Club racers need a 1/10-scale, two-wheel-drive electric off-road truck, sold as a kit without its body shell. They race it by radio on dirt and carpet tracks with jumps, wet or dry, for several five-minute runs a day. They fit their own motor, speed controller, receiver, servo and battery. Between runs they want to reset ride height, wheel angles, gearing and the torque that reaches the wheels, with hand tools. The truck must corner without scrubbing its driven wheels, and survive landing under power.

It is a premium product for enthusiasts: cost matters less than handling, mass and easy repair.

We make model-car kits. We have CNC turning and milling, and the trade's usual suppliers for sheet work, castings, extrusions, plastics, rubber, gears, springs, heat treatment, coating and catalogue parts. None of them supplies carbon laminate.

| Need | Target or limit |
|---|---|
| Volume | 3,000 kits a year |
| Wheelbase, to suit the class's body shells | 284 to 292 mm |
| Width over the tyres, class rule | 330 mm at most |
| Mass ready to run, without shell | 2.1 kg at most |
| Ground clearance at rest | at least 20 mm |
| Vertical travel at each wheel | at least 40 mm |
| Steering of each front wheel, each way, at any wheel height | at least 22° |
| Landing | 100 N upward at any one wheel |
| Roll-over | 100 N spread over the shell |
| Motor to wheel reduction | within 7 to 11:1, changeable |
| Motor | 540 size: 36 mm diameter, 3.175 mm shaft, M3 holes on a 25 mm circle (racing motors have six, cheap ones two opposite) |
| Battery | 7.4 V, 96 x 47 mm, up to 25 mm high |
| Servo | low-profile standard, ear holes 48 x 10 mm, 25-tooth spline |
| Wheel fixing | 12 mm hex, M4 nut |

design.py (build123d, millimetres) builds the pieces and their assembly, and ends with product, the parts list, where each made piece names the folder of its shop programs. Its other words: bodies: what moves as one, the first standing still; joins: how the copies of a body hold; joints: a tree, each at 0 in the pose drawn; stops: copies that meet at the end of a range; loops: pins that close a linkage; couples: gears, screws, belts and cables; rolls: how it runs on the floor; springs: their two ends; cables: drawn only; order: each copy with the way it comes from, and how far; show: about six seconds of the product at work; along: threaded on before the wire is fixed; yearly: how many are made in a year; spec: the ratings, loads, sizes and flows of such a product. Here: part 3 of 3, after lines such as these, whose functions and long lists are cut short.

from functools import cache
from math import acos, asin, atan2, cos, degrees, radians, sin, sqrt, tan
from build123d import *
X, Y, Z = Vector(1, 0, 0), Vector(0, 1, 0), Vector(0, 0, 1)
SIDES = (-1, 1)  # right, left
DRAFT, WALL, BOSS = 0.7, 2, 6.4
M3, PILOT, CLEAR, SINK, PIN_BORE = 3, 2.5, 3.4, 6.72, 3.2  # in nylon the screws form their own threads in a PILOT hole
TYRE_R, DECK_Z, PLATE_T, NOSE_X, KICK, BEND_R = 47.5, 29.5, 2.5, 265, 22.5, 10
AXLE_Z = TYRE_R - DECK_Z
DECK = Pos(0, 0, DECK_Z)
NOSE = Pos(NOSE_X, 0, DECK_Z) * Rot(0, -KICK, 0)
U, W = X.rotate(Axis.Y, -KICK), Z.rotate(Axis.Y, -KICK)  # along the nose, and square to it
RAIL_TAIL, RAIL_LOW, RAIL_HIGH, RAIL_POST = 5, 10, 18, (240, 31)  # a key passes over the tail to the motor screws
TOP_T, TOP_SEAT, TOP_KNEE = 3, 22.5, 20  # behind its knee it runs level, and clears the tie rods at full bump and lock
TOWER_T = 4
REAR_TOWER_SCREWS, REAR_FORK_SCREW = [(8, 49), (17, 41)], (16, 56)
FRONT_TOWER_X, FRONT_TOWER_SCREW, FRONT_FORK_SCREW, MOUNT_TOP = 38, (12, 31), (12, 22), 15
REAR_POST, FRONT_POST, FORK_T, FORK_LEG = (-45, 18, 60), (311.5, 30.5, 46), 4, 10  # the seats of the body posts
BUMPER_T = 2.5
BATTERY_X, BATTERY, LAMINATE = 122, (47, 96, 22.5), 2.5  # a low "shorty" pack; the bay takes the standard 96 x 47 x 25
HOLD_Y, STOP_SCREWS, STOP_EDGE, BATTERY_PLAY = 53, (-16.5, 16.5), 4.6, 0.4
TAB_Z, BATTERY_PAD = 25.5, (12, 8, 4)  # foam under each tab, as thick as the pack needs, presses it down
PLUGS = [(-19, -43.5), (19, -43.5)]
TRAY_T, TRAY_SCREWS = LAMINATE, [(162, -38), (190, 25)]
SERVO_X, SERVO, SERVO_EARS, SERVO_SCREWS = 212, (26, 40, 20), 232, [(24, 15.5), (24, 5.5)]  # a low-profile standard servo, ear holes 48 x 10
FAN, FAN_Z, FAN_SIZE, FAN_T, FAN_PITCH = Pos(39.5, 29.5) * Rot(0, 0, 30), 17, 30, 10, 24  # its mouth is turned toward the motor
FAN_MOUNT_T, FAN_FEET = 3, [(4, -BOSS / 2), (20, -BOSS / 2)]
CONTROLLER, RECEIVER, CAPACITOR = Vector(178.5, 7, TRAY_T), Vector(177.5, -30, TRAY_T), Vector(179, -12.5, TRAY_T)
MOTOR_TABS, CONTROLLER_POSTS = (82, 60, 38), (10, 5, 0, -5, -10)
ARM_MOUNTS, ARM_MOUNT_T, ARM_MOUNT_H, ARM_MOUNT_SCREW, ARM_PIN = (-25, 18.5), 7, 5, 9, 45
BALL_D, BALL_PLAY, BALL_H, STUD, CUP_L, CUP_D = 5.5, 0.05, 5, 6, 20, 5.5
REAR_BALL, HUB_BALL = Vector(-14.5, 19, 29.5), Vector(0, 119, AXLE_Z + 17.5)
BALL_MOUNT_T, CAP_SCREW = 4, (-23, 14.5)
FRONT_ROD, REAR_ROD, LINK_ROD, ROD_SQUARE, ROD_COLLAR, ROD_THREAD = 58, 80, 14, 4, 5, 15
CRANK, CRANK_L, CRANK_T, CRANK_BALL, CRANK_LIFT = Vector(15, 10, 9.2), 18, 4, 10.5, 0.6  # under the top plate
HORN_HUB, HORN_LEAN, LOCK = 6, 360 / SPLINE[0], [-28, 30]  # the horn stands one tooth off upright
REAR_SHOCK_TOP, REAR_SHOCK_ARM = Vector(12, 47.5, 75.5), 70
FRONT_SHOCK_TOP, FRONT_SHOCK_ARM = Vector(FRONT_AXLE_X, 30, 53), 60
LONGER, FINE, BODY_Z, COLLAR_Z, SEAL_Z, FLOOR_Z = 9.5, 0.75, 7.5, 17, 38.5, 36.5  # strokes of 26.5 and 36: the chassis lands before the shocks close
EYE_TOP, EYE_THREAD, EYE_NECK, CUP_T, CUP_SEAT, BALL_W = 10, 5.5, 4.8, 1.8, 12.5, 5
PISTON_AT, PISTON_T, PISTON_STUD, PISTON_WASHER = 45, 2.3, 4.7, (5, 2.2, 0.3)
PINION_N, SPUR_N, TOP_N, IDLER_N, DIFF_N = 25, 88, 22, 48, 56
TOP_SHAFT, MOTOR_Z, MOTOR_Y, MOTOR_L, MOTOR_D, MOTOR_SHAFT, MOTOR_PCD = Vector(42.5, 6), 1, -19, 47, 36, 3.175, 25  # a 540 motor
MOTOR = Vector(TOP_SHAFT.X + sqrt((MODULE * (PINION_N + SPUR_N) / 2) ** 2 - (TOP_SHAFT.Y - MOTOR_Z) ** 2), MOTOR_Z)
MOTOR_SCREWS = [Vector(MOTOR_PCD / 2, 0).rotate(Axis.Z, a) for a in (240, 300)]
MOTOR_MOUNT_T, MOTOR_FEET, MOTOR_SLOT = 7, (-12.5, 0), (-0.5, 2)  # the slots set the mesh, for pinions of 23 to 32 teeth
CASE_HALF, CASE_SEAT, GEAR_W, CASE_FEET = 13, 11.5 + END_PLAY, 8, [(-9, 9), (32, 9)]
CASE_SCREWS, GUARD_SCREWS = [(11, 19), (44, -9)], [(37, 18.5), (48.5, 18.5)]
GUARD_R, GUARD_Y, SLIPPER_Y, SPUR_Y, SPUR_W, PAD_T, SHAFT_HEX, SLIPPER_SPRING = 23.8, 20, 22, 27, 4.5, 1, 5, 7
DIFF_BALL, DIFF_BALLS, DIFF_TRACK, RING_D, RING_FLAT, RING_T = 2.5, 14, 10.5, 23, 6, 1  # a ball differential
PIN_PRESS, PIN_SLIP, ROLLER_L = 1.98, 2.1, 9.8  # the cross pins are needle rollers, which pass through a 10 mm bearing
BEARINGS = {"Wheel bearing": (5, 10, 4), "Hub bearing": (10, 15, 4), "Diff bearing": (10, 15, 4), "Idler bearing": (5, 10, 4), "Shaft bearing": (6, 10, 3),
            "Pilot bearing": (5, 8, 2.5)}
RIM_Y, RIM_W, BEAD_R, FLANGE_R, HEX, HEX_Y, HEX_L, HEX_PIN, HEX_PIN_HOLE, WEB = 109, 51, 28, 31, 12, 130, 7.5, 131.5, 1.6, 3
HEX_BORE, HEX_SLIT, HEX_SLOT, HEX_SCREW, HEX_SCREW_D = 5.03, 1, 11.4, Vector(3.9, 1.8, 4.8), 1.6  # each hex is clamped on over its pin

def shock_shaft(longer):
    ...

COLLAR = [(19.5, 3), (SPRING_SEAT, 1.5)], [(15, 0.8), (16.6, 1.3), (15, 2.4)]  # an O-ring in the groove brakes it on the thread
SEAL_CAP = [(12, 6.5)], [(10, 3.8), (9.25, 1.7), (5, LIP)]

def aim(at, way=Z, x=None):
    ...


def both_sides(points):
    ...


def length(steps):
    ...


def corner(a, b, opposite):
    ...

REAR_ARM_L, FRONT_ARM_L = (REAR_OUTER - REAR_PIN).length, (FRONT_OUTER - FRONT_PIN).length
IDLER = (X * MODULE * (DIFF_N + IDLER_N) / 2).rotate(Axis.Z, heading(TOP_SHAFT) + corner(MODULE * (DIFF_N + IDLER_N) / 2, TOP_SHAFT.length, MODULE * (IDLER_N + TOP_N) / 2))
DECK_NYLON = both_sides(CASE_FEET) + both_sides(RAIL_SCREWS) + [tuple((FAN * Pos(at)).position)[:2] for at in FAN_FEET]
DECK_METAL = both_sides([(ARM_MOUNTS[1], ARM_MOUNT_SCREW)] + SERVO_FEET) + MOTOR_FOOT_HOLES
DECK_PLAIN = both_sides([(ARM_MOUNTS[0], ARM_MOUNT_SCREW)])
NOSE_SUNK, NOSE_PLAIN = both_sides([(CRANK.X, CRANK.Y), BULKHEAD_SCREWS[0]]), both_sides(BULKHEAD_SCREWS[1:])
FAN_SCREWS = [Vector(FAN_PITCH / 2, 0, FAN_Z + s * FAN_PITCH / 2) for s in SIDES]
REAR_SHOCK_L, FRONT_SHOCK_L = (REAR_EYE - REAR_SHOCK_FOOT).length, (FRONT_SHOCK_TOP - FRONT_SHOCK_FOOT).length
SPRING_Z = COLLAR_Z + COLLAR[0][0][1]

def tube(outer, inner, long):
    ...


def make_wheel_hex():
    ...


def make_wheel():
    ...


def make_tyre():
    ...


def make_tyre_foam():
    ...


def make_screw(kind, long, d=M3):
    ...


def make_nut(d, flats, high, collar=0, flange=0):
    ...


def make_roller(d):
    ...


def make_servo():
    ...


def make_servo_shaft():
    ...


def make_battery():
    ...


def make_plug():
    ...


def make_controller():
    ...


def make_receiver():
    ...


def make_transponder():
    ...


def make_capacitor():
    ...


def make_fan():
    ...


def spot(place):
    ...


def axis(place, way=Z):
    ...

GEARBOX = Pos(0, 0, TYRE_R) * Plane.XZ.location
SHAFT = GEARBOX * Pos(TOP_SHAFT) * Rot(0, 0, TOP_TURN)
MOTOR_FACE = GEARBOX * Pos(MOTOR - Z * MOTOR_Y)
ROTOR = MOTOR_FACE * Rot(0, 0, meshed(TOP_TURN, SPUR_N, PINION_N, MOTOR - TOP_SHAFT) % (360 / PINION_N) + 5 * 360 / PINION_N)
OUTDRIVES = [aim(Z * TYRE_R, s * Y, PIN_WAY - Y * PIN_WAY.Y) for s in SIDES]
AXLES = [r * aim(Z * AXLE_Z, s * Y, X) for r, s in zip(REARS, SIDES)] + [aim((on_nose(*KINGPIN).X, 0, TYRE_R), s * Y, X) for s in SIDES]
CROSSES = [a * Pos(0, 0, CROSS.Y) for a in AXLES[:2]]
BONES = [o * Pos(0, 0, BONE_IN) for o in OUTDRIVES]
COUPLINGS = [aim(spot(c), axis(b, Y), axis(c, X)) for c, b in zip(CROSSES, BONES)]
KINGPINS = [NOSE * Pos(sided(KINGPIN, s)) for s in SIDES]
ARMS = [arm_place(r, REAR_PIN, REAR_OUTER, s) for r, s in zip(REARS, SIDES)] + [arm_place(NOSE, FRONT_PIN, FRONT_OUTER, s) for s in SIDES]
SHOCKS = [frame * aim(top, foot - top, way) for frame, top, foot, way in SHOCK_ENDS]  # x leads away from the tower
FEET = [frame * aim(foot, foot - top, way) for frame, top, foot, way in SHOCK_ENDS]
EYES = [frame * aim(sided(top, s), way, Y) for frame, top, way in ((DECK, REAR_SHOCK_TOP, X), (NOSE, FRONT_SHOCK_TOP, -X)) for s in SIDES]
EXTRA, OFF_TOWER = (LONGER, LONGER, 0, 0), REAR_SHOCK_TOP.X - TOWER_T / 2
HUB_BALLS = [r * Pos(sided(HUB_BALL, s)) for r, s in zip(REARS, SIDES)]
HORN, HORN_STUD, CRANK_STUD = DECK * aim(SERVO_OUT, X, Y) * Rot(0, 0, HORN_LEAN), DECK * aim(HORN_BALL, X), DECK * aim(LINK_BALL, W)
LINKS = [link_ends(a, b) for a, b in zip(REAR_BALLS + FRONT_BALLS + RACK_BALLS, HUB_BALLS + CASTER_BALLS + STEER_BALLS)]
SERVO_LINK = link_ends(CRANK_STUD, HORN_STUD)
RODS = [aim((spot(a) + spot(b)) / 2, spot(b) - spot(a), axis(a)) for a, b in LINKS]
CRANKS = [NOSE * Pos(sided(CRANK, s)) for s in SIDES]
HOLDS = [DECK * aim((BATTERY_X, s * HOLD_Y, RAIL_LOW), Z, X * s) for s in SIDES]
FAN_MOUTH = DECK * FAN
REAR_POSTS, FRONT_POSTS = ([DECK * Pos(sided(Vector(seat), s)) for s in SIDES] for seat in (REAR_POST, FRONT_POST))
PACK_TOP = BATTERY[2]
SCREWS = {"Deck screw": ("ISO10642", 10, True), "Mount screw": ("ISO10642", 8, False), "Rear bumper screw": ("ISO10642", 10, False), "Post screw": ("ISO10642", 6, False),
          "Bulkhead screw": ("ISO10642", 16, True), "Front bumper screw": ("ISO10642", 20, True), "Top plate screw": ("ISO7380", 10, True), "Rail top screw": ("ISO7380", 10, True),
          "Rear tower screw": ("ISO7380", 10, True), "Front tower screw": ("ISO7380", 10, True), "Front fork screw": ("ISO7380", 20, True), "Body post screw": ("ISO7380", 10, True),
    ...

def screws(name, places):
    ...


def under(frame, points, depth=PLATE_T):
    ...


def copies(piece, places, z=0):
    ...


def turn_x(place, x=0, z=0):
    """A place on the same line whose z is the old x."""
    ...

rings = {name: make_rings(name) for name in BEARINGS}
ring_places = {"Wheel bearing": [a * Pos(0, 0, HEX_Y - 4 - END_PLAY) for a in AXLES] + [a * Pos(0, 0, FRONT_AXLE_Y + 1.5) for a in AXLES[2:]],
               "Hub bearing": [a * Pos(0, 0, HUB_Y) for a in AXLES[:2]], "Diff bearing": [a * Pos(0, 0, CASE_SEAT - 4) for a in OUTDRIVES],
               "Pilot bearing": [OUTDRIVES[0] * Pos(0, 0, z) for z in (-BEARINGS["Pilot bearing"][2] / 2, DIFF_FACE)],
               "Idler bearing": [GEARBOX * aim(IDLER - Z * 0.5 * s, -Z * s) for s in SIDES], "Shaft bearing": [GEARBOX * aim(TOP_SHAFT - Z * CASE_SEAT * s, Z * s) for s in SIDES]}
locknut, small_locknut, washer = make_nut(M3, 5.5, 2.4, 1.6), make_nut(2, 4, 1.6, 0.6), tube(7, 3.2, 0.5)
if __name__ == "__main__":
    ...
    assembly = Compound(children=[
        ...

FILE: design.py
        *copies(rings["Idler bearing"][0], ring_places["Idler bearing"]),  # Idler bearing inner
        *copies(rings["Idler bearing"][1], ring_places["Idler bearing"]),  # Idler bearing outer
        *copies(rings["Shaft bearing"][0], ring_places["Shaft bearing"]),  # Shaft bearing inner
        *copies(rings["Shaft bearing"][1], ring_places["Shaft bearing"]),  # Shaft bearing outer
        *copies(rings["Pilot bearing"][0], ring_places["Pilot bearing"]),  # Pilot bearing inner
        *copies(rings["Pilot bearing"][1], ring_places["Pilot bearing"]),  # Pilot bearing outer
        *copies(make_wheel_hex(), AXLES, HEX_Y),  # Wheel hex
        *copies(make_screw("ISO4762", 5, HEX_SCREW_D), [a * aim(HEX_SCREW + Z * HEX_Y, Y) for a in AXLES]),  # Hex screw

        *copies(make_roller(1.5), [a * aim(Z * HEX_PIN, Y) for a in AXLES]),  # Hex pin
        *copies(make_wheel(), AXLES, RIM_Y),  # Wheel
        *copies(make_tyre_foam(), AXLES, RIM_Y + RIM_W / 2),  # Tyre foam
        *copies(make_tyre(), AXLES, RIM_Y + RIM_W / 2),  # Tyre
        *copies(tube(9, 4.3, 0.8), AXLES, HEX_Y + HEX_L + WEB),  # Wheel washer
        *copies(make_nut(4, 7, 3.2, 1.8), AXLES, HEX_Y + HEX_L + WEB + 0.8),  # Wheel nut
        DECK * make_servo(),  # Servo-1
        HORN * make_servo_shaft(),  # Servo shaft-1
        *copies(Box(*BATTERY_PAD), [h * Pos(0, -13, TAB_Z - RAIL_LOW - BATTERY_PAD[2] / 2) for h in HOLDS]),  # Battery pad
        DECK * Pos(BATTERY_X, 0, 0) * make_battery(),  # Battery-1
        *copies(make_plug(), [DECK * Pos(BATTERY_X + x, y, PACK_TOP - 12.5) for x, y in PLUGS]),  # Plug
        DECK * Pos(CONTROLLER) * make_controller(),  # Speed controller-1
        DECK * Pos(RECEIVER) * make_receiver(),  # Receiver-1
        DECK * Pos(CAPACITOR) * make_capacitor(),  # Capacitor-1
        DECK * Pos(SERVO_X, 0, 1) * make_transponder(),  # Transponder-1
        FAN_MOUTH * aim((0, FAN_T, FAN_Z), -Y, X) * make_fan(),  # Fan-1
        *copies(locknut, [FAN_MOUTH * aim(at, -Y) for at in FAN_SCREWS], FAN_MOUNT_T),  # Fan nut
        *screws("Fan screw", [FAN_MOUTH * aim(at + Y * FAN_T, Y) for at in FAN_SCREWS]),  # Fan screw
        *screws("Deck screw", under(DECK, DECK_NYLON)),  # Deck screw
        *screws("Mount screw", under(DECK, DECK_METAL)),  # Mount screw
        *screws("Rear bumper screw", under(DECK, DECK_PLAIN, PLATE_T + BUMPER_T)),  # Rear bumper screw
        *screws("Post screw", under(NOSE, NOSE_SUNK[:2])),  # Post screw
        *screws("Bulkhead screw", under(NOSE, NOSE_SUNK[2:])),  # Bulkhead screw
        *screws("Front bumper screw", under(NOSE, NOSE_PLAIN, PLATE_T + BUMPER_T)),  # Front bumper screw
        *screws("Top plate screw", [NOSE * Pos(x, y, TOP_SEAT + TOP_T * W.Z) for x, y in NOSE_SUNK[2:]]),  # Top plate screw
        *screws("Rail top screw", [DECK * Pos(x, y, RAIL_HIGH + TOP_T) for x, y in both_sides([RAIL_POST])]),  # Rail top screw
        *screws("Rear tower screw", [DECK * aim((TOWER_T / 2, s * y, z), X) for y, z in (*REAR_TOWER_SCREWS, REAR_FORK_SCREW) for s in SIDES]),  # Rear tower screw
        *screws("Front tower screw", [NOSE * aim((FRONT_TOWER_X + TOWER_T, s * FRONT_TOWER_SCREW[0], FRONT_TOWER_SCREW[1]), X) for s in SIDES]),  # Front tower screw
        *screws("Front fork screw", [NOSE * aim((FRONT_TOWER_X + TOWER_T + FORK_LEG, s * FRONT_FORK_SCREW[0], FRONT_FORK_SCREW[1]), X) for s in SIDES]),  # Front fork screw
        *screws("Body post screw", [p * aim(-Z * FORK_T, -Z) for p in REAR_POSTS + FRONT_POSTS]),  # Body post screw
        *screws("Stop screw", [h * Pos(x, 0, LAMINATE) for h in HOLDS for x in STOP_SCREWS]),  # Stop screw
        *screws("Tab screw", [h * Pos(0, 0, TAB_Z - RAIL_LOW + LAMINATE) for h in HOLDS]),  # Tab screw
        *screws("Tray screw", [DECK * Pos(x, y, TRAY_T) for x, y in TRAY_SCREWS]),  # Tray screw
        *screws("Servo screw", [DECK * aim((SERVO_EARS + 2.5, s * y, z), X) for y, z in SERVO_SCREWS for s in SIDES]),  # Servo screw
        *screws("Horn screw", [HORN * Pos(0, 0, HORN_HUB)]),  # Horn screw
        *screws("Cap screw", [DECK * Pos(x, y, REAR_BALL.Z - BALL_H + WALL) for x, y in both_sides([CAP_SCREW])]),  # Cap screw
        *screws("Case screw", [GEARBOX * Pos(x, y, CASE_HALF) for x, y in CASE_SCREWS]),  # Case screw
        *screws("Guard screw", [GEARBOX * Pos(x, y, GUARD_Y + WALL) for x, y in GUARD_SCREWS]),  # Guard screw
        *screws("Motor screw", [MOTOR_FACE * Pos(at + Z * MOTOR_MOUNT_T) for at in MOTOR_SCREWS]),  # Motor screw
    ])


# ---------------------------------------------------------------- the product

def each(name, *numbers):
    return [f"{name}-{n}" for n in numbers]


def first(name, count):
    return each(name, *range(1, count + 1))


def made(material, finish, *names):
    return {name: {"folder": name.lower().replace(" ", "_"), "material": material, "finish": finish} for name in names}


def thread(d, z0, z1, pitch=0.5, male=True, x=0, y=0):
    return {"male": male, "d": d, "pitch": pitch, "from": [x, y, z0], "to": [x, y, z1]}


def unit(bought, finish, material, grams, *threads):
    return {"bought": bought, "finish": finish, "material": material, "threads": list(threads), **({"grams": grams} if grams else {})}


BLACK, BLUE, BRONZE, CARBON = "#1d1c1e plastic", "#1668c8 anodised aluminium", "#a8814a anodised aluminium", "#2b2627 plastic"
ALLOY, STEEL, A2 = "aluminium 7075-T6", "alloy steel 42CrMo4", "stainless steel 304"
BLACK_A2, BLUE_A2 = "#2a2a2d stainless steel", "#1668c8 stainless steel"  # the screws are A2-70, coloured black or blue, since the truck runs on wet tracks
pieces = {
    **made(ALLOY, "#a9a58c anodised aluminium", "Chassis plate", "Top shaft", "Inner slipper plate"),
    **made(ALLOY, "#d9703c anodised aluminium", "Outer slipper plate"),
    **made(ALLOY, BRONZE, "Rear shock body", "Front shock body"),
    **made(ALLOY, BLUE, "Arm mount", "Narrow arm mount", "Ball mount", "Motor mount", "Servo mount", "Bellcrank", "Steering post", "Battery post", "Collar", "Seal cap", "Shock bush", "Pivot ball"),
    **made("aluminium 6061-T6", BLUE, "Front bulkhead", "Wheel hex"),
    **made(ALLOY, "#2b2627 anodised aluminium", "Front tower", "Rear tower"),
    **made("phenolic laminate", CARBON, "Battery stop", "Battery tab", "Tray"),
    **made("phenolic laminate", "#d9b45a plastic", "Slipper pad"),
    **made("PA6-GF30", BLACK, "Right rail", "Left rail", "Top plate", "Tower mount", "Front body mount", "Rear body mount", "Front body post", "Rear body post", "Front bumper", "Rear bumper",
           "Fan mount", "Rear arm", "Front arm", "Rear hub", "Right caster block", "Left caster block", "Steering block", "Case cap", "Rack", "Servo horn", "Shock cap", "Spring cup",
           "Right gear case", "Left gear case", "Gear guard", "Nut holder", "Pin insert", "Link mount"),
    **made("PA6", "#38362f plastic", "Ball cup", "Rod end", "Diff gear"),
    **made("PA6", "#e6f018 plastic", "Wheel"),
    **made("acetal (POM)", BLACK, "Spur gear", "Idler gear", "Piston", "Shaft guide", "Seal spacer"),
    **made("rubber NR", "#323133 rubber", "Tyre"),
    **made("foam", "grey foam", "Tyre foam"),
    **made(STEEL, "blackened steel", "Pinion", "Right outdrive", "Left outdrive", "Driveshaft", "Coupling", "Rear axle", "Front axle"),
    **made("bolt steel 23MnB4", "zinc steel", "Long hinge pin", "Short hinge pin"),
    **made("stainless steel 303", "stainless steel", "Pivot bush"),
    **made("hardened shaft steel", "gold", "Rear shock shaft", "Front shock shaft"),
    **made("spring steel", "blackened steel", "Rear spring", "Front spring", "Slipper spring"),
    **made("tool steel O1", "steel", "Diff ring"),
    **{name: unit(f"{'countersunk' if kind == 'ISO10642' else 'button head'} socket screw M3x{long} to {kind}, forming its own thread in nylon", BLACK_A2, A2, 0.3 + long / 20,
                  thread(M3, -2 * (kind == "ISO10642"), -long, -0.5)) if forms
       else {"bought": f"{kind} M3x{long}", "finish": BLACK_A2} for name, (kind, long, forms) in SCREWS.items()},
    **{f"{name} {ring}": unit("ball bearing {}x{}x{} 2RS, rubber seals on both sides".format(*size), "steel", "bearing steel 100Cr6", None) for name, size in BEARINGS.items() for ring in ("inner", "outer")},
    **{name: {"bought": "ISO10511 M3", "finish": BLUE} for name in ("Pin nut", "Slipper nut", "Fan nut")},
    **{name: {"bought": bought, "finish": BLACK_A2} for name, bought in {"Pinion screw": "ISO4026 M3x4", "Diff screw": "ISO4762 M2.5x25", "Hex screw": "ISO4762 M1.6x5"}.items()},
    **{name: {"bought": bought} for name, bought in {
        "Wheel nut": "ISO10511 M4", "Wheel washer": "ISO7089 M4", "Piston nut": "ISO10511 M2", "Piston washer": "ISO7089 M2", "Link rod": f"ROD M3x{LINK_ROD}",
        "Slipper washer": "ISO7089 M3", "Diff washer": "ISO7089 M2.5", "Diff nut": "ISO10511 M2.5",
        "Idler pin": "ISO2338 5x20", "Diff ball": "BALL 2.5", "Cap O-ring": "ORING 13.5x1", "Collar O-ring": "ORING 15x1", "Shaft O-ring": "ORING 3x2"}.items()},
    "Arm pin": unit(f"hardened and ground dowel pin 3x{ARM_PIN} to DIN 6325, 60 HRC", "steel", "bearing steel 100Cr6", None),
    **{name: unit(f"hardened needle roller {d}x{ROLLER_L} to DIN 5402", "steel", "bearing steel 100Cr6", None) for name, d in (("Drive pin", 2), ("Hex pin", 1.5))},
    # 10.85 long when free, 9.5 fitted and 9 flat; the first disc's rim lies on the outdrive, the last one's crown on the washer
    "Diff spring": unit("stack of 15 disc springs 7x3.2x0.6 to DIN 6796 in series, preset, 370 N/mm", "blackened steel", "spring steel", 2.2),
    "Shock nut": unit("flanged nylon-insert lock nut M3", BLUE, "aluminium", 0.3, thread(M3, 0, 2.8, male=False)),
    "Bleed screw": unit("button head socket screw M2x4, forming its own thread in nylon", BLACK_A2, A2, 0.15, thread(2, 0, -4, -0.4)),
    "Link mount screw": unit("button head socket screw M2.5x12, forming its own thread in nylon", BLACK_A2, A2, 0.5, thread(2.5, 0, -12, -0.45)),
    "Ball stud": unit("ball stud 5.5, M3x6, forming its own thread in nylon", "steel", "steel", 0.9, thread(M3, -BALL_H, -BALL_H - STUD, -0.5)),
    "Short ball stud": unit("ball stud 5.5, M3x4", "steel", "steel", 0.8, thread(M3, -BALL_H, -BALL_H - 4)),
    **{f"{kind} turnbuckle": unit(f"titanium turnbuckle M3x{long}, right- and left-hand", "#3b3f8f blued steel", "titanium", long / 30,
                                  *[thread(M3, s * (long / 2 - ROD_THREAD), s * long / 2, -0.5) for s in SIDES]) for kind, long in (("Rear", REAR_ROD), ("Front", FRONT_ROD))},
    **{name: unit("thrust ball bearing 2.5x7x3 for ball differentials, eight 1.6 mm carbide balls in grooved races", "steel", "bearing steel 100Cr6", 0.2) for name in ("Thrust race", "Thrust washer")},
    "Motor": unit("sensored brushless motor 540, 13.5 turns, 7.4 V 250 W", "#232022 paint", "aluminium", 163, *[thread(M3, 0, -6, male=False, x=at.X, y=at.Y) for at in MOTOR_SCREWS]),
    "Motor shaft": unit("sensored brushless motor 540, 13.5 turns, 7.4 V 250 W", "steel", "steel", 2.3),
    "Servo": unit("low-profile steering servo 6 V, 2 N m", "#261f22 paint", "aluminium", 52),
    "Servo shaft": unit("low-profile steering servo 6 V, 2 N m", "steel", "steel", 1.5, thread(M3, 3, -3, male=False)),
    "Battery": unit("lithium polymer battery pack 2S 7.4 V 5000 mAh, hard case", "#2a2226 plastic", "ABS", 205),
    "Hook tape": unit("self-adhesive hook tape 52x7, for the body shell", "#3a3638 plastic", "PA6", 0.3),
    "Battery pad": unit("self-adhesive foam pad 12x8x4", "black foam", "foam", 0.1),
    "Plug": unit("bullet plug 5 mm", "tin", "brass", 2),
    "Speed controller": unit("brushless speed controller 7.4 V 120 A with on-off switch, 6 V receiver supply, and low-voltage, overload and thermal cut-off", "#2a2023 paint", "aluminium", 42),
    "Receiver": unit("radio receiver 2.4 GHz 6 V", BLACK, "ABS", 7),
    "Capacitor": unit("electrolytic capacitor 1000 uF 16 V", BLACK, "aluminium", 3),
    "Transponder": unit("lap timing transponder 6 V", "#3a3638 plastic", "ABS", 6),
    "Fan": unit("fan 30x30x10, 6 V 1 W", "#2a2023 paint", "aluminium", 13),
}

for kind, longer in (("Rear", LONGER), ("Front", 0)):
    long = length(shock_shaft(longer)[0])
    pieces[f"{kind} shock body"]["threads"] = [thread(15, 0, 3.5, FINE), thread(15, 8.5, 19.5, FINE), thread(10, 31.5 + longer, 34.8 + longer, FINE)]
    pieces[f"{kind} shock shaft"]["threads"] = [thread(2, 0, PISTON_STUD - 1.5, 0.4), thread(M3, long - EYE_THREAD - 0.5, long)]
pieces["Shock cap"]["threads"] = [thread(15, BODY_Z, BODY_Z + 3.5, FINE, False)]
pieces["Collar"]["threads"] = [thread(15, 0, length(COLLAR[0]), FINE, False)]
pieces["Seal cap"]["threads"] = [thread(10, 0, SEAL_CAP[1][0][1], FINE, False)]
pieces["Rod end"]["threads"] = [{**thread(M3, 0, 0, male=False), "from": [EYE_TOP, 0, 0], "to": [EYE_TOP - EYE_THREAD, 0, 0]}]
pieces["Wheel hex"]["threads"] = [{**thread(HEX_SCREW_D, 0, 0, 0.35, False), "from": [HEX_SCREW.X, -HEX_SLIT / 2, HEX_SCREW.Z], "to": [HEX_SCREW.X, -4, HEX_SCREW.Z]}]
for name in ("Rail top screw", "Rear tower screw", "Tray screw", "Slipper bolt"):
    pieces[name]["finish"] = BLUE_A2

bodies, joints, loops, stops, springs, joins = {"frame": []}, [], [], [], [], []


def joint(name, kind, on, place, parts, **more):
    """A body, and the joint of the same name that it moves by, along or about the place's z."""
    bodies[name] = parts
    joints.append({"name": name, "type": kind, "on": on, "moves": name, "at": spot(place), "axis": axis(place), **more})


def loop(a, b, place, **more):
    loops.append({"between": [a, b], "at": spot(place), "axis": axis(place), **more})


def link(name, number, on, to, turnbuckle):
    """Its cups snap over the two balls."""
    inner, outer = LINKS[number - 1]
    joint(name, "ball", on, turn_x(inner), [*each("Ball cup", 2 * number - 1, 2 * number), turnbuckle])
    loop(name, to, outer, type="ball")


def wheel(k):
    return [f"{name}-{k}" for name in ("Wheel bearing inner", "Wheel hex", "Hex pin", "Hex screw", "Wheel", "Tyre foam", "Tyre", "Wheel washer", "Wheel nut")]


joint("motor", "hinge", "frame", ROTOR, ["Motor shaft-1", "Pinion-1", "Pinion screw-1"])
joint("top shaft", "hinge", "frame", SHAFT, ["Top shaft-1", "Inner slipper plate-1", "Outer slipper plate-1", "Spur gear-1", "Slipper bolt-1", "Slipper spring-1", "Slipper nut-1",
                                             *first("Slipper pad", 2), *first("Slipper washer", 3), *first("Shaft bearing inner", 2)])
joint("idler", "hinge", "frame", GEARBOX * Pos(IDLER), ["Idler gear-1", *first("Idler bearing outer", 2)])
joint("differential", "hinge", "frame", GEARBOX, ["Diff gear-1", "Pilot bearing outer-1"])
for k, at in enumerate(PolarLocations(DIFF_TRACK, DIFF_BALLS), 1):
    joint(f"ball {k}", "hinge", "differential", turn_x(GEARBOX * at), [f"Diff ball-{k}"])
# The transmitter's end points limit the servo. Hinges and balls in a linkage have no range of their own: the servo and the shocks' stops limit them
joint("steering", "hinge", "frame", HORN, ["Servo shaft-1", "Servo horn-1", "Horn screw-1", "Ball stud-11"], range=LOCK, holds_by=["Servo-1", "Servo shaft-1"],
      after={"right front piston": -2, "left front piston": -2})  # with caster, the springs give as the wheels steer
joint("left crank", "hinge", "frame", CRANKS[1], ["Bellcrank-2", "Short ball stud-3"])
joint("right crank", "hinge", "frame", CRANKS[0], ["Bellcrank-1"])
joint("rack", "hinge", "left crank", CRANKS[1] * Pos(-CRANK_L, 0, 0), ["Rack-1", *first("Pivot screw", 2), *first("Pivot bush", 2), *each("Ball stud", 7, 8)])
loop("rack", "right crank", CRANKS[0] * Pos(-CRANK_L, 0, 0))
joint("servo link", "ball", "steering", aim(spot(HORN_STUD), spot(CRANK_STUD) - spot(HORN_STUD)), ["Link rod-1", *each("Rod end", 5, 6)])
loop("servo link", "left crank", CRANK_STUD, type="ball")

for k, (end, side) in enumerate([(end, side) for end in ("rear", "front") for side in ("right", "left")], 1):
    n, s, at, rear, kind = (k - 1) % 2 + 1, SIDES[(k - 1) % 2], f"{side} {end}", end == "rear", end.title()
    long, reach = (REAR_SHOCK_L, REAR_ARM_L) if rear else (FRONT_SHOCK_L, FRONT_ARM_L)
    lever, shock, axle = ARMS[k - 1], SHOCKS[k - 1], AXLES[k - 1]
    bump, droop = SEAL_Z + length(SEAL_CAP[0]) + EYE_TOP + EXTRA[k - 1] - long, FLOOR_Z + PISTON_AT + 2 * EXTRA[k - 1] - long
    foot_at, top_at = REAR_SHOCK_ARM if rear else FRONT_SHOCK_ARM, axis(lever, X).cross(spot(shock) - spot(lever)).length
    travel = [corner(foot_at, top_at, long) - corner(foot_at, top_at, long + stroke) for stroke in (droop, bump)]  # the shock's two stops end it
    joint(f"{at} arm", "hinge", "frame", aim(spot(lever), axis(lever, X) * s), [f"{kind} arm-{n}", f"Pivot ball-{k}", f"{kind} shock screw-{n}",
          *([f"Long hinge pin-{n}", f"Pin nut-{n}"] if rear else [f"Short hinge pin-{n}", f"Pin nut-{n + 4}"])], range=travel, lifted=True)
    stops += [{"joint": f"{at} piston", "at": droop, "between": [f"Piston-{k}", f"{kind} shock body-{n}"]}, {"joint": f"{at} piston", "at": bump, "between": [f"Spring cup-{k}", f"Seal cap-{k}"]}]
    joint(f"{at} shock", "hinge", "frame", turn_x(shock), [f"{kind} shock body-{n}", f"{kind} spring-{n}", *each("Shaft O-ring", 2 * k - 1, 2 * k), *each("Shaft guide", 2 * k - 1, 2 * k),
          *[f"{name}-{k}" for name in ("Shock cap", "Bleed screw", "Cap O-ring", "Collar", "Collar O-ring", "Seal cap", "Seal spacer")]])
    joint(f"{at} piston", "slide", f"{at} shock", shock, [f"{kind} shock shaft-{n}", *[f"{name}-{k}" for name in ("Piston", "Piston washer", "Piston nut", "Rod end", "Spring cup")]],
          range=[bump, droop], lifted=True)  # the wheels hang down over a jump
    loop(f"{at} piston", f"{at} arm", turn_x(FEET[k - 1]))
    springs.append({"copy": f"{kind} spring-{n}", "from": [f"{at} shock", spot(shock * Pos(0, 0, SPRING_Z))], "to": [f"{at} piston", spot(shock * Pos(0, 0, long - CUP_SEAT))]})
    joins += [[f"Tyre-{k}", f"Wheel-{k}", "glue"], [f"Wheel hex-{k}", f"{kind} axle-{n}", "clamp"]]
    outer_pin = turn_x(lever * Pos(0, reach, 0))
    if rear:
        joint(f"{at} hub", "hinge", f"{at} arm", outer_pin, [f"{name}-{n}" for name in ("Rear hub", "Ball stud", "Hub bearing outer", "Wheel bearing outer")])
        link(f"{at} link", n, "frame", f"{at} hub", f"Rear turnbuckle-{n}")
        joint(f"{at} wheel", "hinge", f"{at} hub", aim(spot(axle * Pos(0, 0, HEX_Y)), axis(axle) * s), [*wheel(k), f"Rear axle-{n}", f"Hub bearing inner-{n}", f"Drive pin-{2 * n}"])
        joint(f"{side} coupling", "hinge", f"{at} wheel", turn_x(CROSSES[n - 1]), [f"Coupling-{n}"])
        joint(f"{side} driveshaft", "hinge", f"{side} coupling", COUPLINGS[n - 1], [f"Driveshaft-{n}", f"Drive pin-{2 * n - 1}"])
        joint(f"{side} outdrive", "hinge", "differential", OUTDRIVES[1], [f"{side.title()} outdrive-1", f"Diff ring-{n}", f"Diff bearing inner-{n}",
              *(["Thrust race-1", "Pilot bearing outer-2"] if s < 0 else ["Thrust washer-1", "Diff screw-1", "Diff spring-1", "Diff washer-1", "Diff nut-1", "Nut holder-1", *first("Pilot bearing inner", 2)])])
        for x in (-4, 4):  # each end of the pin runs in a slot
            loop(f"{side} outdrive", f"{side} driveshaft", turn_x(BONES[n - 1], x), type="slot", along=Y)
        joins.append([f"Drive pin-{2 * n - 1}", f"Driveshaft-{n}", "press"])
    else:
        joint(f"{at} caster", "hinge", f"{at} arm", outer_pin, [f"{side.title()} caster block-1", f"Link mount-{n}", *each("Link mount screw", 2 * n - 1, 2 * n), f"Ball stud-{n + 4}"])
        link(f"{at} link", n + 2, "frame", f"{at} caster", f"Front turnbuckle-{n}")
        joint(f"{side} kingpin", "hinge", f"{at} caster", KINGPINS[n - 1], [f"Steering block-{n}", f"Ball stud-{n + 8}", *each("Kingpin screw", 2 * n - 1, 2 * n), *each("Pivot bush", 2 * n + 1, 2 * n + 2),
              *each("Wheel bearing outer", k, k + 2)])
        link(f"{side} tie rod", n + 4, "rack", f"{side} kingpin", f"Front turnbuckle-{n + 2}")
        joint(f"{at} wheel", "hinge", f"{side} kingpin", aim(spot(axle * Pos(0, 0, HEX_Y)), axis(axle) * s), [*wheel(k), f"Front axle-{n}", f"Wheel bearing inner-{k + 2}"])

ROLLING = 2 * DIFF_TRACK / DIFF_BALL  # the spring presses the rings onto the balls with 500 N; they carry 1.05 N m, so the slipper slips first
couples = [{"follows": "top shaft", "drive": "motor", "ratio": -PINION_N / SPUR_N, "between": ["Spur gear-1", "Pinion-1"]},
           {"follows": "idler", "drive": "top shaft", "ratio": -TOP_N / IDLER_N, "between": ["Idler gear-1", "Top shaft-1"]},
           {"follows": "differential", "drive": "idler", "ratio": -IDLER_N / DIFF_N, "between": ["Diff gear-1", "Idler gear-1"]},
           *[{"follows": f"ball {k}", "drive": "left outdrive", "ratio": -ROLLING, "friction": True, "planet": True, "between": [f"Diff ball-{k}", "Diff ring-2"]} for k in range(1, DIFF_BALLS + 1)],
           {"follows": "right outdrive", "drive": "left outdrive", "ratio": -1, "friction": True, "planet": True, "between": ["Diff ball-1", "Diff ring-1"]}]
joins += [[name, "Tray-1", "glue"] for name in ("Speed controller-1", "Receiver-1", "Capacitor-1")] + [["Transponder-1", "Servo-1", "glue"]]  # double-sided tape
joins += [[f"Battery pad-{n}", f"Battery tab-{n}", "glue"] for n in (1, 2)] + [["Hook tape-1", "Right rail-1", "glue"], ["Hook tape-2", "Left rail-1", "glue"]]
joins += [["Nut holder-1", "Diff nut-1", "press"], ["Pilot bearing outer-1", "Diff gear-1", "press"]] + [[ring, "Idler gear-1", "press"] for ring in first("Idler bearing outer", 2)]
joins += [[plug, "Battery-1", "press"] for plug in first("Plug", 2)]  # sprung plugs that pull out by hand


def put(names, way, far=30, **more):
    return {"put": [names] if isinstance(names, str) else names, "from": way, "travel": far, **more}


def group(name, base, steps, way, far=40, **more):
    """Built aside on its first piece, then put in."""
    return [{"group": name, "steps": [{"put": [base] if isinstance(base, str) else base}, *steps]}, put("@" + name, way, far, **more)]


def bearing(name, n):
    return [f"{name} inner-{n}", f"{name} outer-{n}"]


def hub_steps(k, way):
    side = axis(AXLES[k - 1], Y)
    return [put(f"Hex pin-{k}", side), put(f"Wheel hex-{k}", way), put(f"Hex screw-{k}", side)]


def shock_steps(k):
    kind, n, down, out = "Rear" if k < 3 else "Front", (k - 1) % 2 + 1, axis(SHOCKS[k - 1]), axis(SHOCKS[k - 1], X)
    eye, seals = axis(EYES[k - 1]), (f"Shaft guide-{2 * k - 1}", f"Shaft O-ring-{2 * k - 1}", f"Seal spacer-{k}", f"Shaft O-ring-{2 * k}", f"Shaft guide-{2 * k}", f"Seal cap-{k}")
    rod_steps = group(f"piston {k}", f"{kind} shock shaft-{n}", [put(f"{name}-{k}", -down) for name in ("Piston washer", "Piston", "Piston nut")], -down, 80)
    return [*group(f"shock {k}", f"{kind} shock body-{n}", [
        *group(f"collar {k}", f"Collar-{k}", [put(f"Collar O-ring-{k}", -down)], down, 45), *[put(name, down) for name in seals], *rod_steps, put(f"Cap O-ring-{k}", -down),
        put(f"Shock cap-{k}", -down), put(f"Bleed screw-{k}", -down), put(f"Rod end-{k}", down), put(f"Pivot ball-{k}", out), put(f"Pivot ball-{k + 4}", eye), put(f"{kind} spring-{n}", down, 70),
        {"put": [f"Spring cup-{k}"], "path": [-down * 2, out * 25]}], -down, 80),
        put(f"Shock bush-{k}", Z if k < 3 else W), put(f"Shock top screw-{k}", -eye), put(f"Shock nut-{k}", eye, 10), put(f"{kind} shock screw-{n}", out)]


def link_steps(number, turnbuckle):
    along = axis(RODS[number - 1])
    return group(f"link {number}", turnbuckle, [put(f"Ball cup-{2 * number - 1}", -along), put(f"Ball cup-{2 * number}", along)], axis(LINKS[number - 1][0]), 7)


order = [{"put": ["Chassis plate-1"]}]
order += [put("Front bulkhead-1", W), put("Tower mount-1", W), put(first("Bulkhead screw", 2), -W), put(first("Steering post", 2), W), put(first("Post screw", 2), -W), put(each("Pivot bush", 7, 8), W)]
order += group("steering", "Rack-1", [put(each("Ball stud", 7, 8), U), put(first("Pivot bush", 2), W), put(first("Bellcrank", 2), W), put(first("Pivot screw", 2), W)], W)
order += [put(first("Crank screw", 2), W), put(each("Ball stud", 3, 4), W)]
order += [put("Front bumper-1", -W), put(first("Front bumper screw", 2), -W), put("Front arm-1", -Y), put("Front arm-2", Y), put(each("Long hinge pin", 3, 4), U, 45), put(each("Pin nut", 3, 4), -U, 6)]
order += [put("Narrow arm mount-1", Z), put(first("Mount screw", 2), -Z), put(each("Pin insert", 3, 4), -X)]
order += [put(f"{name}-{n}", -axis(ARMS[n - 1], X), 50) for n in (1, 2) for name in ("Arm pin", "Rear arm")]
order += [put(f"Pin insert-{n}", -axis(ARMS[n - 1], X)) for n in (1, 2)] + [put("Arm mount-1", -X), put("Rear bumper-1", -Z), put(first("Rear bumper screw", 2), -Z)]
order += group("gearbox", "Left gear case-1", [
    put(bearing("Diff bearing", 2), -Y), put(bearing("Shaft bearing", 2), -Y), put("Idler pin-1", -Y),
    *group("differential", "Left outdrive-1", [
        put("Diff ring-2", -Y), *group("diff gear", "Diff gear-1", [put(bearing("Pilot bearing", 1), -Y)], -Y), put(first("Diff ball", DIFF_BALLS), -Y), put("Diff ring-1", -Y),
        *group("right outdrive", "Right outdrive-1", [put(bearing("Pilot bearing", 2), Y)], -Y), put(["Thrust race-1", "Thrust washer-1"], -Y), put("Diff screw-1", -Y, 50),
        put("Diff spring-1", Y), put("Diff washer-1", Y), *group("diff nut", "Nut holder-1", [put("Diff nut-1", -Y)], Y)], -Y, 60),
    *group("idler", "Idler gear-1", [put(bearing("Idler bearing", 1), -Y), put(bearing("Idler bearing", 2), Y)], -Y), put("Top shaft-1", -Y),
    *group("right case", "Right gear case-1", [put(bearing("Diff bearing", 1), Y), put(bearing("Shaft bearing", 1), Y)], -Y, 50),
    put(first("Case screw", 2), -Y), put("Gear guard-1", -Y), put(first("Guard screw", 2), -Y, 40),
    *[put(name, -Y) for name in ("Inner slipper plate-1", "Slipper pad-1", "Spur gear-1", "Slipper pad-2", "Outer slipper plate-1", "Slipper washer-1")], put("Slipper bolt-1", -Y, 75),
    *[put(name, Y) for name in ("Slipper washer-2", "Slipper spring-1", "Slipper washer-3", "Slipper nut-1")],
    put("Ball mount-1", -X), put("Case cap-1", Z), put(first("Cap screw", 2), Z), put(first("Short ball stud", 2), Z)], Z, 60)
order += [put(first("Deck screw", 4), -Z)]
order += [put("Motor mount-1", X), put(each("Mount screw", 5, 6), -Z)]
order += group("servo", ["Servo-1", "Servo shaft-1"], [put("Servo mount-1", Z), put(first("Servo screw", 4), X), put("Servo horn-1", X), put("Horn screw-1", X), put("Ball stud-11", X)], Z)
order += [put(each("Mount screw", 3, 4), -Z), put("Short ball stud-3", W)]
along, swing = axis(SERVO_LINK[0], X), axis(SERVO_LINK[0], Y)
order += group("servo link", "Rod end-5", [put("Link rod-1", along), put("Rod end-6", along)], axis(SERVO_LINK[1]).rotate(Axis((0, 0, 0), swing), 20), 7,
               turn={"at": spot(HORN_STUD), "axis": swing, "angle": 20})
order += [put(["Right rail-1", "Left rail-1"], Z), put(each("Deck screw", *range(5, 13)), -Z), put("Hook tape-1", -Y), put("Hook tape-2", Y)]
order += [{"put": ["Motor-1", "Motor shaft-1"], "path": [Y * 1.5, X * 1.5, Z * 50]}, put(first("Motor screw", 2), -Y, 45), put("Pinion-1", -Y, 15), put("Pinion screw-1", axis(ROTOR, X))]
blast = axis(FAN_MOUTH, -Y)
order += [{"group": "fan", "steps": [{"put": ["Fan mount-1"]}, put("Fan-1", -blast), put(first("Fan screw", 2), -blast), put(first("Fan nut", 2), blast)]},
          {"put": ["@fan"], "path": [Z * 10, -blast * 20, Z * 50]}, put(each("Deck screw", 13, 14), -Z)]
order += [put("Rear tower-1", Z), put(first("Rear tower screw", 4), X, 12), put("Rear body mount-1", -X), put(each("Rear tower screw", 5, 6), X), put(first("Rear body post", 2), Z), put(first("Body post screw", 2), -Z)]
for n, s in enumerate(SIDES, 1):
    out, toed, pin = Y * s, axis(AXLES[n - 1]), axis(ARMS[n - 1], X)
    order += group(f"rear hub {n}", f"Rear hub-{n}", [
        put(bearing("Hub bearing", n), -toed), put(bearing("Wheel bearing", n), toed),
        *group(f"driveshaft {n}", f"Driveshaft-{n}", [put(f"Drive pin-{2 * n - 1}", axis(BONES[n - 1], X)), put(f"Coupling-{n}", axis(COUPLINGS[n - 1])), put(f"Rear axle-{n}", toed),
                                                      put(f"Drive pin-{2 * n}", axis(AXLES[n - 1], X))], -toed), *hub_steps(n, toed)], toed)
    order += [put(f"Long hinge pin-{n}", -pin, 45), put(f"Pin nut-{n}", pin, 10), put(f"Ball stud-{n}", axis(HUB_BALLS[n - 1]), 12), *link_steps(n, f"Rear turnbuckle-{n}")]
    order += group(f"front hub {n}", f"Steering block-{n}", [
        put(bearing("Wheel bearing", n + 4), -out), put(bearing("Wheel bearing", n + 2), out), put(f"Front axle-{n}", -out, 40), *hub_steps(n + 2, out),
        *group(f"caster {n}", f"{('Right', 'Left')[n - 1]} caster block-1", [put(f"Pivot bush-{2 * n + 1}", W, 6), put(f"Pivot bush-{2 * n + 2}", -W, 6)], -out),
        put(f"Link mount-{n}", W), put(each("Link mount screw", 2 * n - 1, 2 * n), W),
        put(f"Kingpin screw-{2 * n - 1}", -W), put(f"Kingpin screw-{2 * n}", W)], out)
    order += [put(f"Short hinge pin-{n}", -U, 35), put(f"Pin nut-{n + 4}", U, 10), put(f"Ball stud-{n + 4}", W, 12), *link_steps(n + 2, f"Front turnbuckle-{n}"),
              *link_steps(n + 4, f"Front turnbuckle-{n + 2}"), put(f"Ball stud-{n + 8}", W, 12)]  # screwed home through the open cup
order += [put("Top plate-1", W), put(first("Top plate screw", 2), W), put(first("Rail top screw", 2), Z), put("Front tower-1", W), put(first("Front tower screw", 2), U)]
order += group("front body mount", "Front body mount-1", [put(first("Front body post", 2), Z), put(each("Body post screw", 3, 4), -Z)], U) + [put(first("Front fork screw", 2), U)]
order += [step for k in (1, 2, 3, 4) for step in shock_steps(k)]
order += [put(name, Z) for name in ("Tray-1", first("Tray screw", 2), "Speed controller-1", "Receiver-1", "Capacitor-1", "Transponder-1", first("Battery stop", 2), first("Stop screw", 4),
                                    "Battery-1", first("Battery post", 2), first("Battery pad", 2), first("Battery tab", 2), first("Tab screw", 2), first("Plug", 2))]
for k, axle in enumerate(AXLES, 1):
    order += group(f"wheel {k}", f"Tyre-{k}", [put(f"Tyre foam-{k}", axis(axle), 60), put(f"Wheel-{k}", axis(axle), 60)], axis(axle)) + [put(f"Wheel {name}-{k}", axis(axle)) for name in ("washer", "nut")]


def lead(d, *points):
    """A wire on the frame: each point is a place and the way that the wire runs there."""
    return {"d": d, "finish": "black rubber", "through": [["frame", spot(DECK * Pos(at)), list(way)] for at, way in points]}


POSTS = [CONTROLLER + (-18, y, 12) for y in CONTROLLER_POSTS]
TABS = [Vector(MOTOR.X + 21 * cos(radians(a)), MOTOR_Y + MOTOR_L - 7, AXLE_Z + MOTOR_Z + 21 * sin(radians(a))) for a in MOTOR_TABS]
PACK = [Vector(BATTERY_X + x, y + 3.5, PACK_TOP + 1) for x, y in PLUGS]
PORTS = [RECEIVER + (x, 9.5, 8) for x in (-9, -3, 3, 9)]

cables = [  # the sensor, throttle, servo and transponder leads have several cores each and end in plugs
    *[lead(3.5, (post, Z), ((146, 19 - 3.5 * k, 35), -X), ((118, 8 - 3.5 * k, 33), -X - Y / 4), ((98, 6 - 3.5 * k, 35), -X), (tab, Y - Z)) for k, (post, tab) in enumerate(zip(POSTS, TABS[::-1]))],  # motor
    lead(3.5, (POSTS[3], Z), ((149, 7, 31), -X), ((135, 1, 30), -X - Y / 3), ((105, -13, 31), -X - Y), (PACK[0], -Y)),  # battery
    lead(3.5, (POSTS[4], Z), ((149, 3, 28), -X), ((136, -3, 29), -X - Y), ((132, -18, 30), -Y), (PACK[1], X / 3 - Y)),
    lead(10.5, ((121.5, 5.4, 33.1), -X - Y / 4), ((114.5, 3.6, 33), -X - Y / 4)), lead(8.5, ((140, 0.6, 29.8), -X - Y / 2), ((134, -2.2, 29.4), -X - Y / 2)),  # sleeves that bundle them
    lead(2.5, (CONTROLLER + (-15.5, 11.5, 4), -X), ((150, 21, 20), Z), ((140, 22, 26), -X), ((100, 22, 26), -X), ((88, 34, 22), -X), ((MOTOR.X + 10, MOTOR_Y + MOTOR_L, 22), -Y)),  # rotor sensors
    *[lead(1.8, (CAPACITOR + (-4.9, y, 3), -X), ((160, y - 17, 6), -X), ((151, y - 8, 7), Y), (post - Z * 2 - X * 2, X)) for y, post in zip((1, -1), POSTS[3:])],
    lead(2.2, (CONTROLLER + (-11, -14, 4), -Y), ((163, -17, 12), Z), (PORTS[1], -Z)),  # throttle and receiver supply
    lead(2.2, ((SERVO_X + 2, -SERVO[1] / 2, 4), -Y), ((202, -27, 5), -X), ((195, -20, 15), Z), (PORTS[3], -Z)),
    lead(2, ((SERVO_X - 4, -15, 8), -Y), ((200, -21, 9), -X), ((198, -14, 18), Y), ((189, -11, 19), -X), (PORTS[2], -Z)),  # transponder
    *[lead(1.2, (spot(FAN * Pos(FAN_SIZE / 2, FAN_T / 2 + y, FAN_Z)), X), ((70, 39 + y, 14), X), ((92, 27 + y, 18), Z), ((102, 25 + y, 25.5), X), ((142, 25 + y, 25.5), X), ((154 + y, 10, 6), -Y), ((156 + y, -20, 9), X - Y),
           (PORTS[0] + Y * y, -Z)) for y in (-0.7, 0.7)],  # fan
]

product = {
    "name": "1/10 two-wheel-drive racing truck", "yearly": 3000, "pieces": pieces, "bodies": bodies, "joins": joins, "joints": joints, "stops": stops, "loops": loops, "couples": couples,
    "springs": springs, "cables": cables, "order": order,
    "spec": {"size": [388, 326, 110], "grams": 1830, "volts": 7.4, "mates": [["Rear axle-1", "M4"], ["Front axle-1", "M4"]],
             "work": [{"drive": "steering", "by": "motor", "out": "left kingpin", "travel": 44, "newtons": 500, "rated": 2000}]},
    "rolls": {"along": [1, 0, 0], "wheels": [[f"{side} {end} wheel", f"Tyre-{k}"] for k, (end, side) in enumerate([(e, s) for e in ("rear", "front") for s in ("right", "left")], 1)], "driven_by": "left rear wheel"},
    "show": [{"move": {"right front piston": -12, "left front piston": -12, "right rear piston": -14, "left rear piston": -14}, "seconds": 0.8},
             {"move": {"right front piston": -2, "left front piston": -2, "right rear piston": 0, "left rear piston": 0}, "seconds": 0.6},
             {"move": {"steering": 27}, "seconds": 0.6}, {"move": {"steering": -24}, "seconds": 1}, {"move": {"steering": 0, "right front piston": 0, "left front piston": 0}, "seconds": 0.6},
             {"move": {"motor": 3400, "right rear piston": 0, "left rear piston": 0}, "seconds": 2.5, "steady": True}],
}
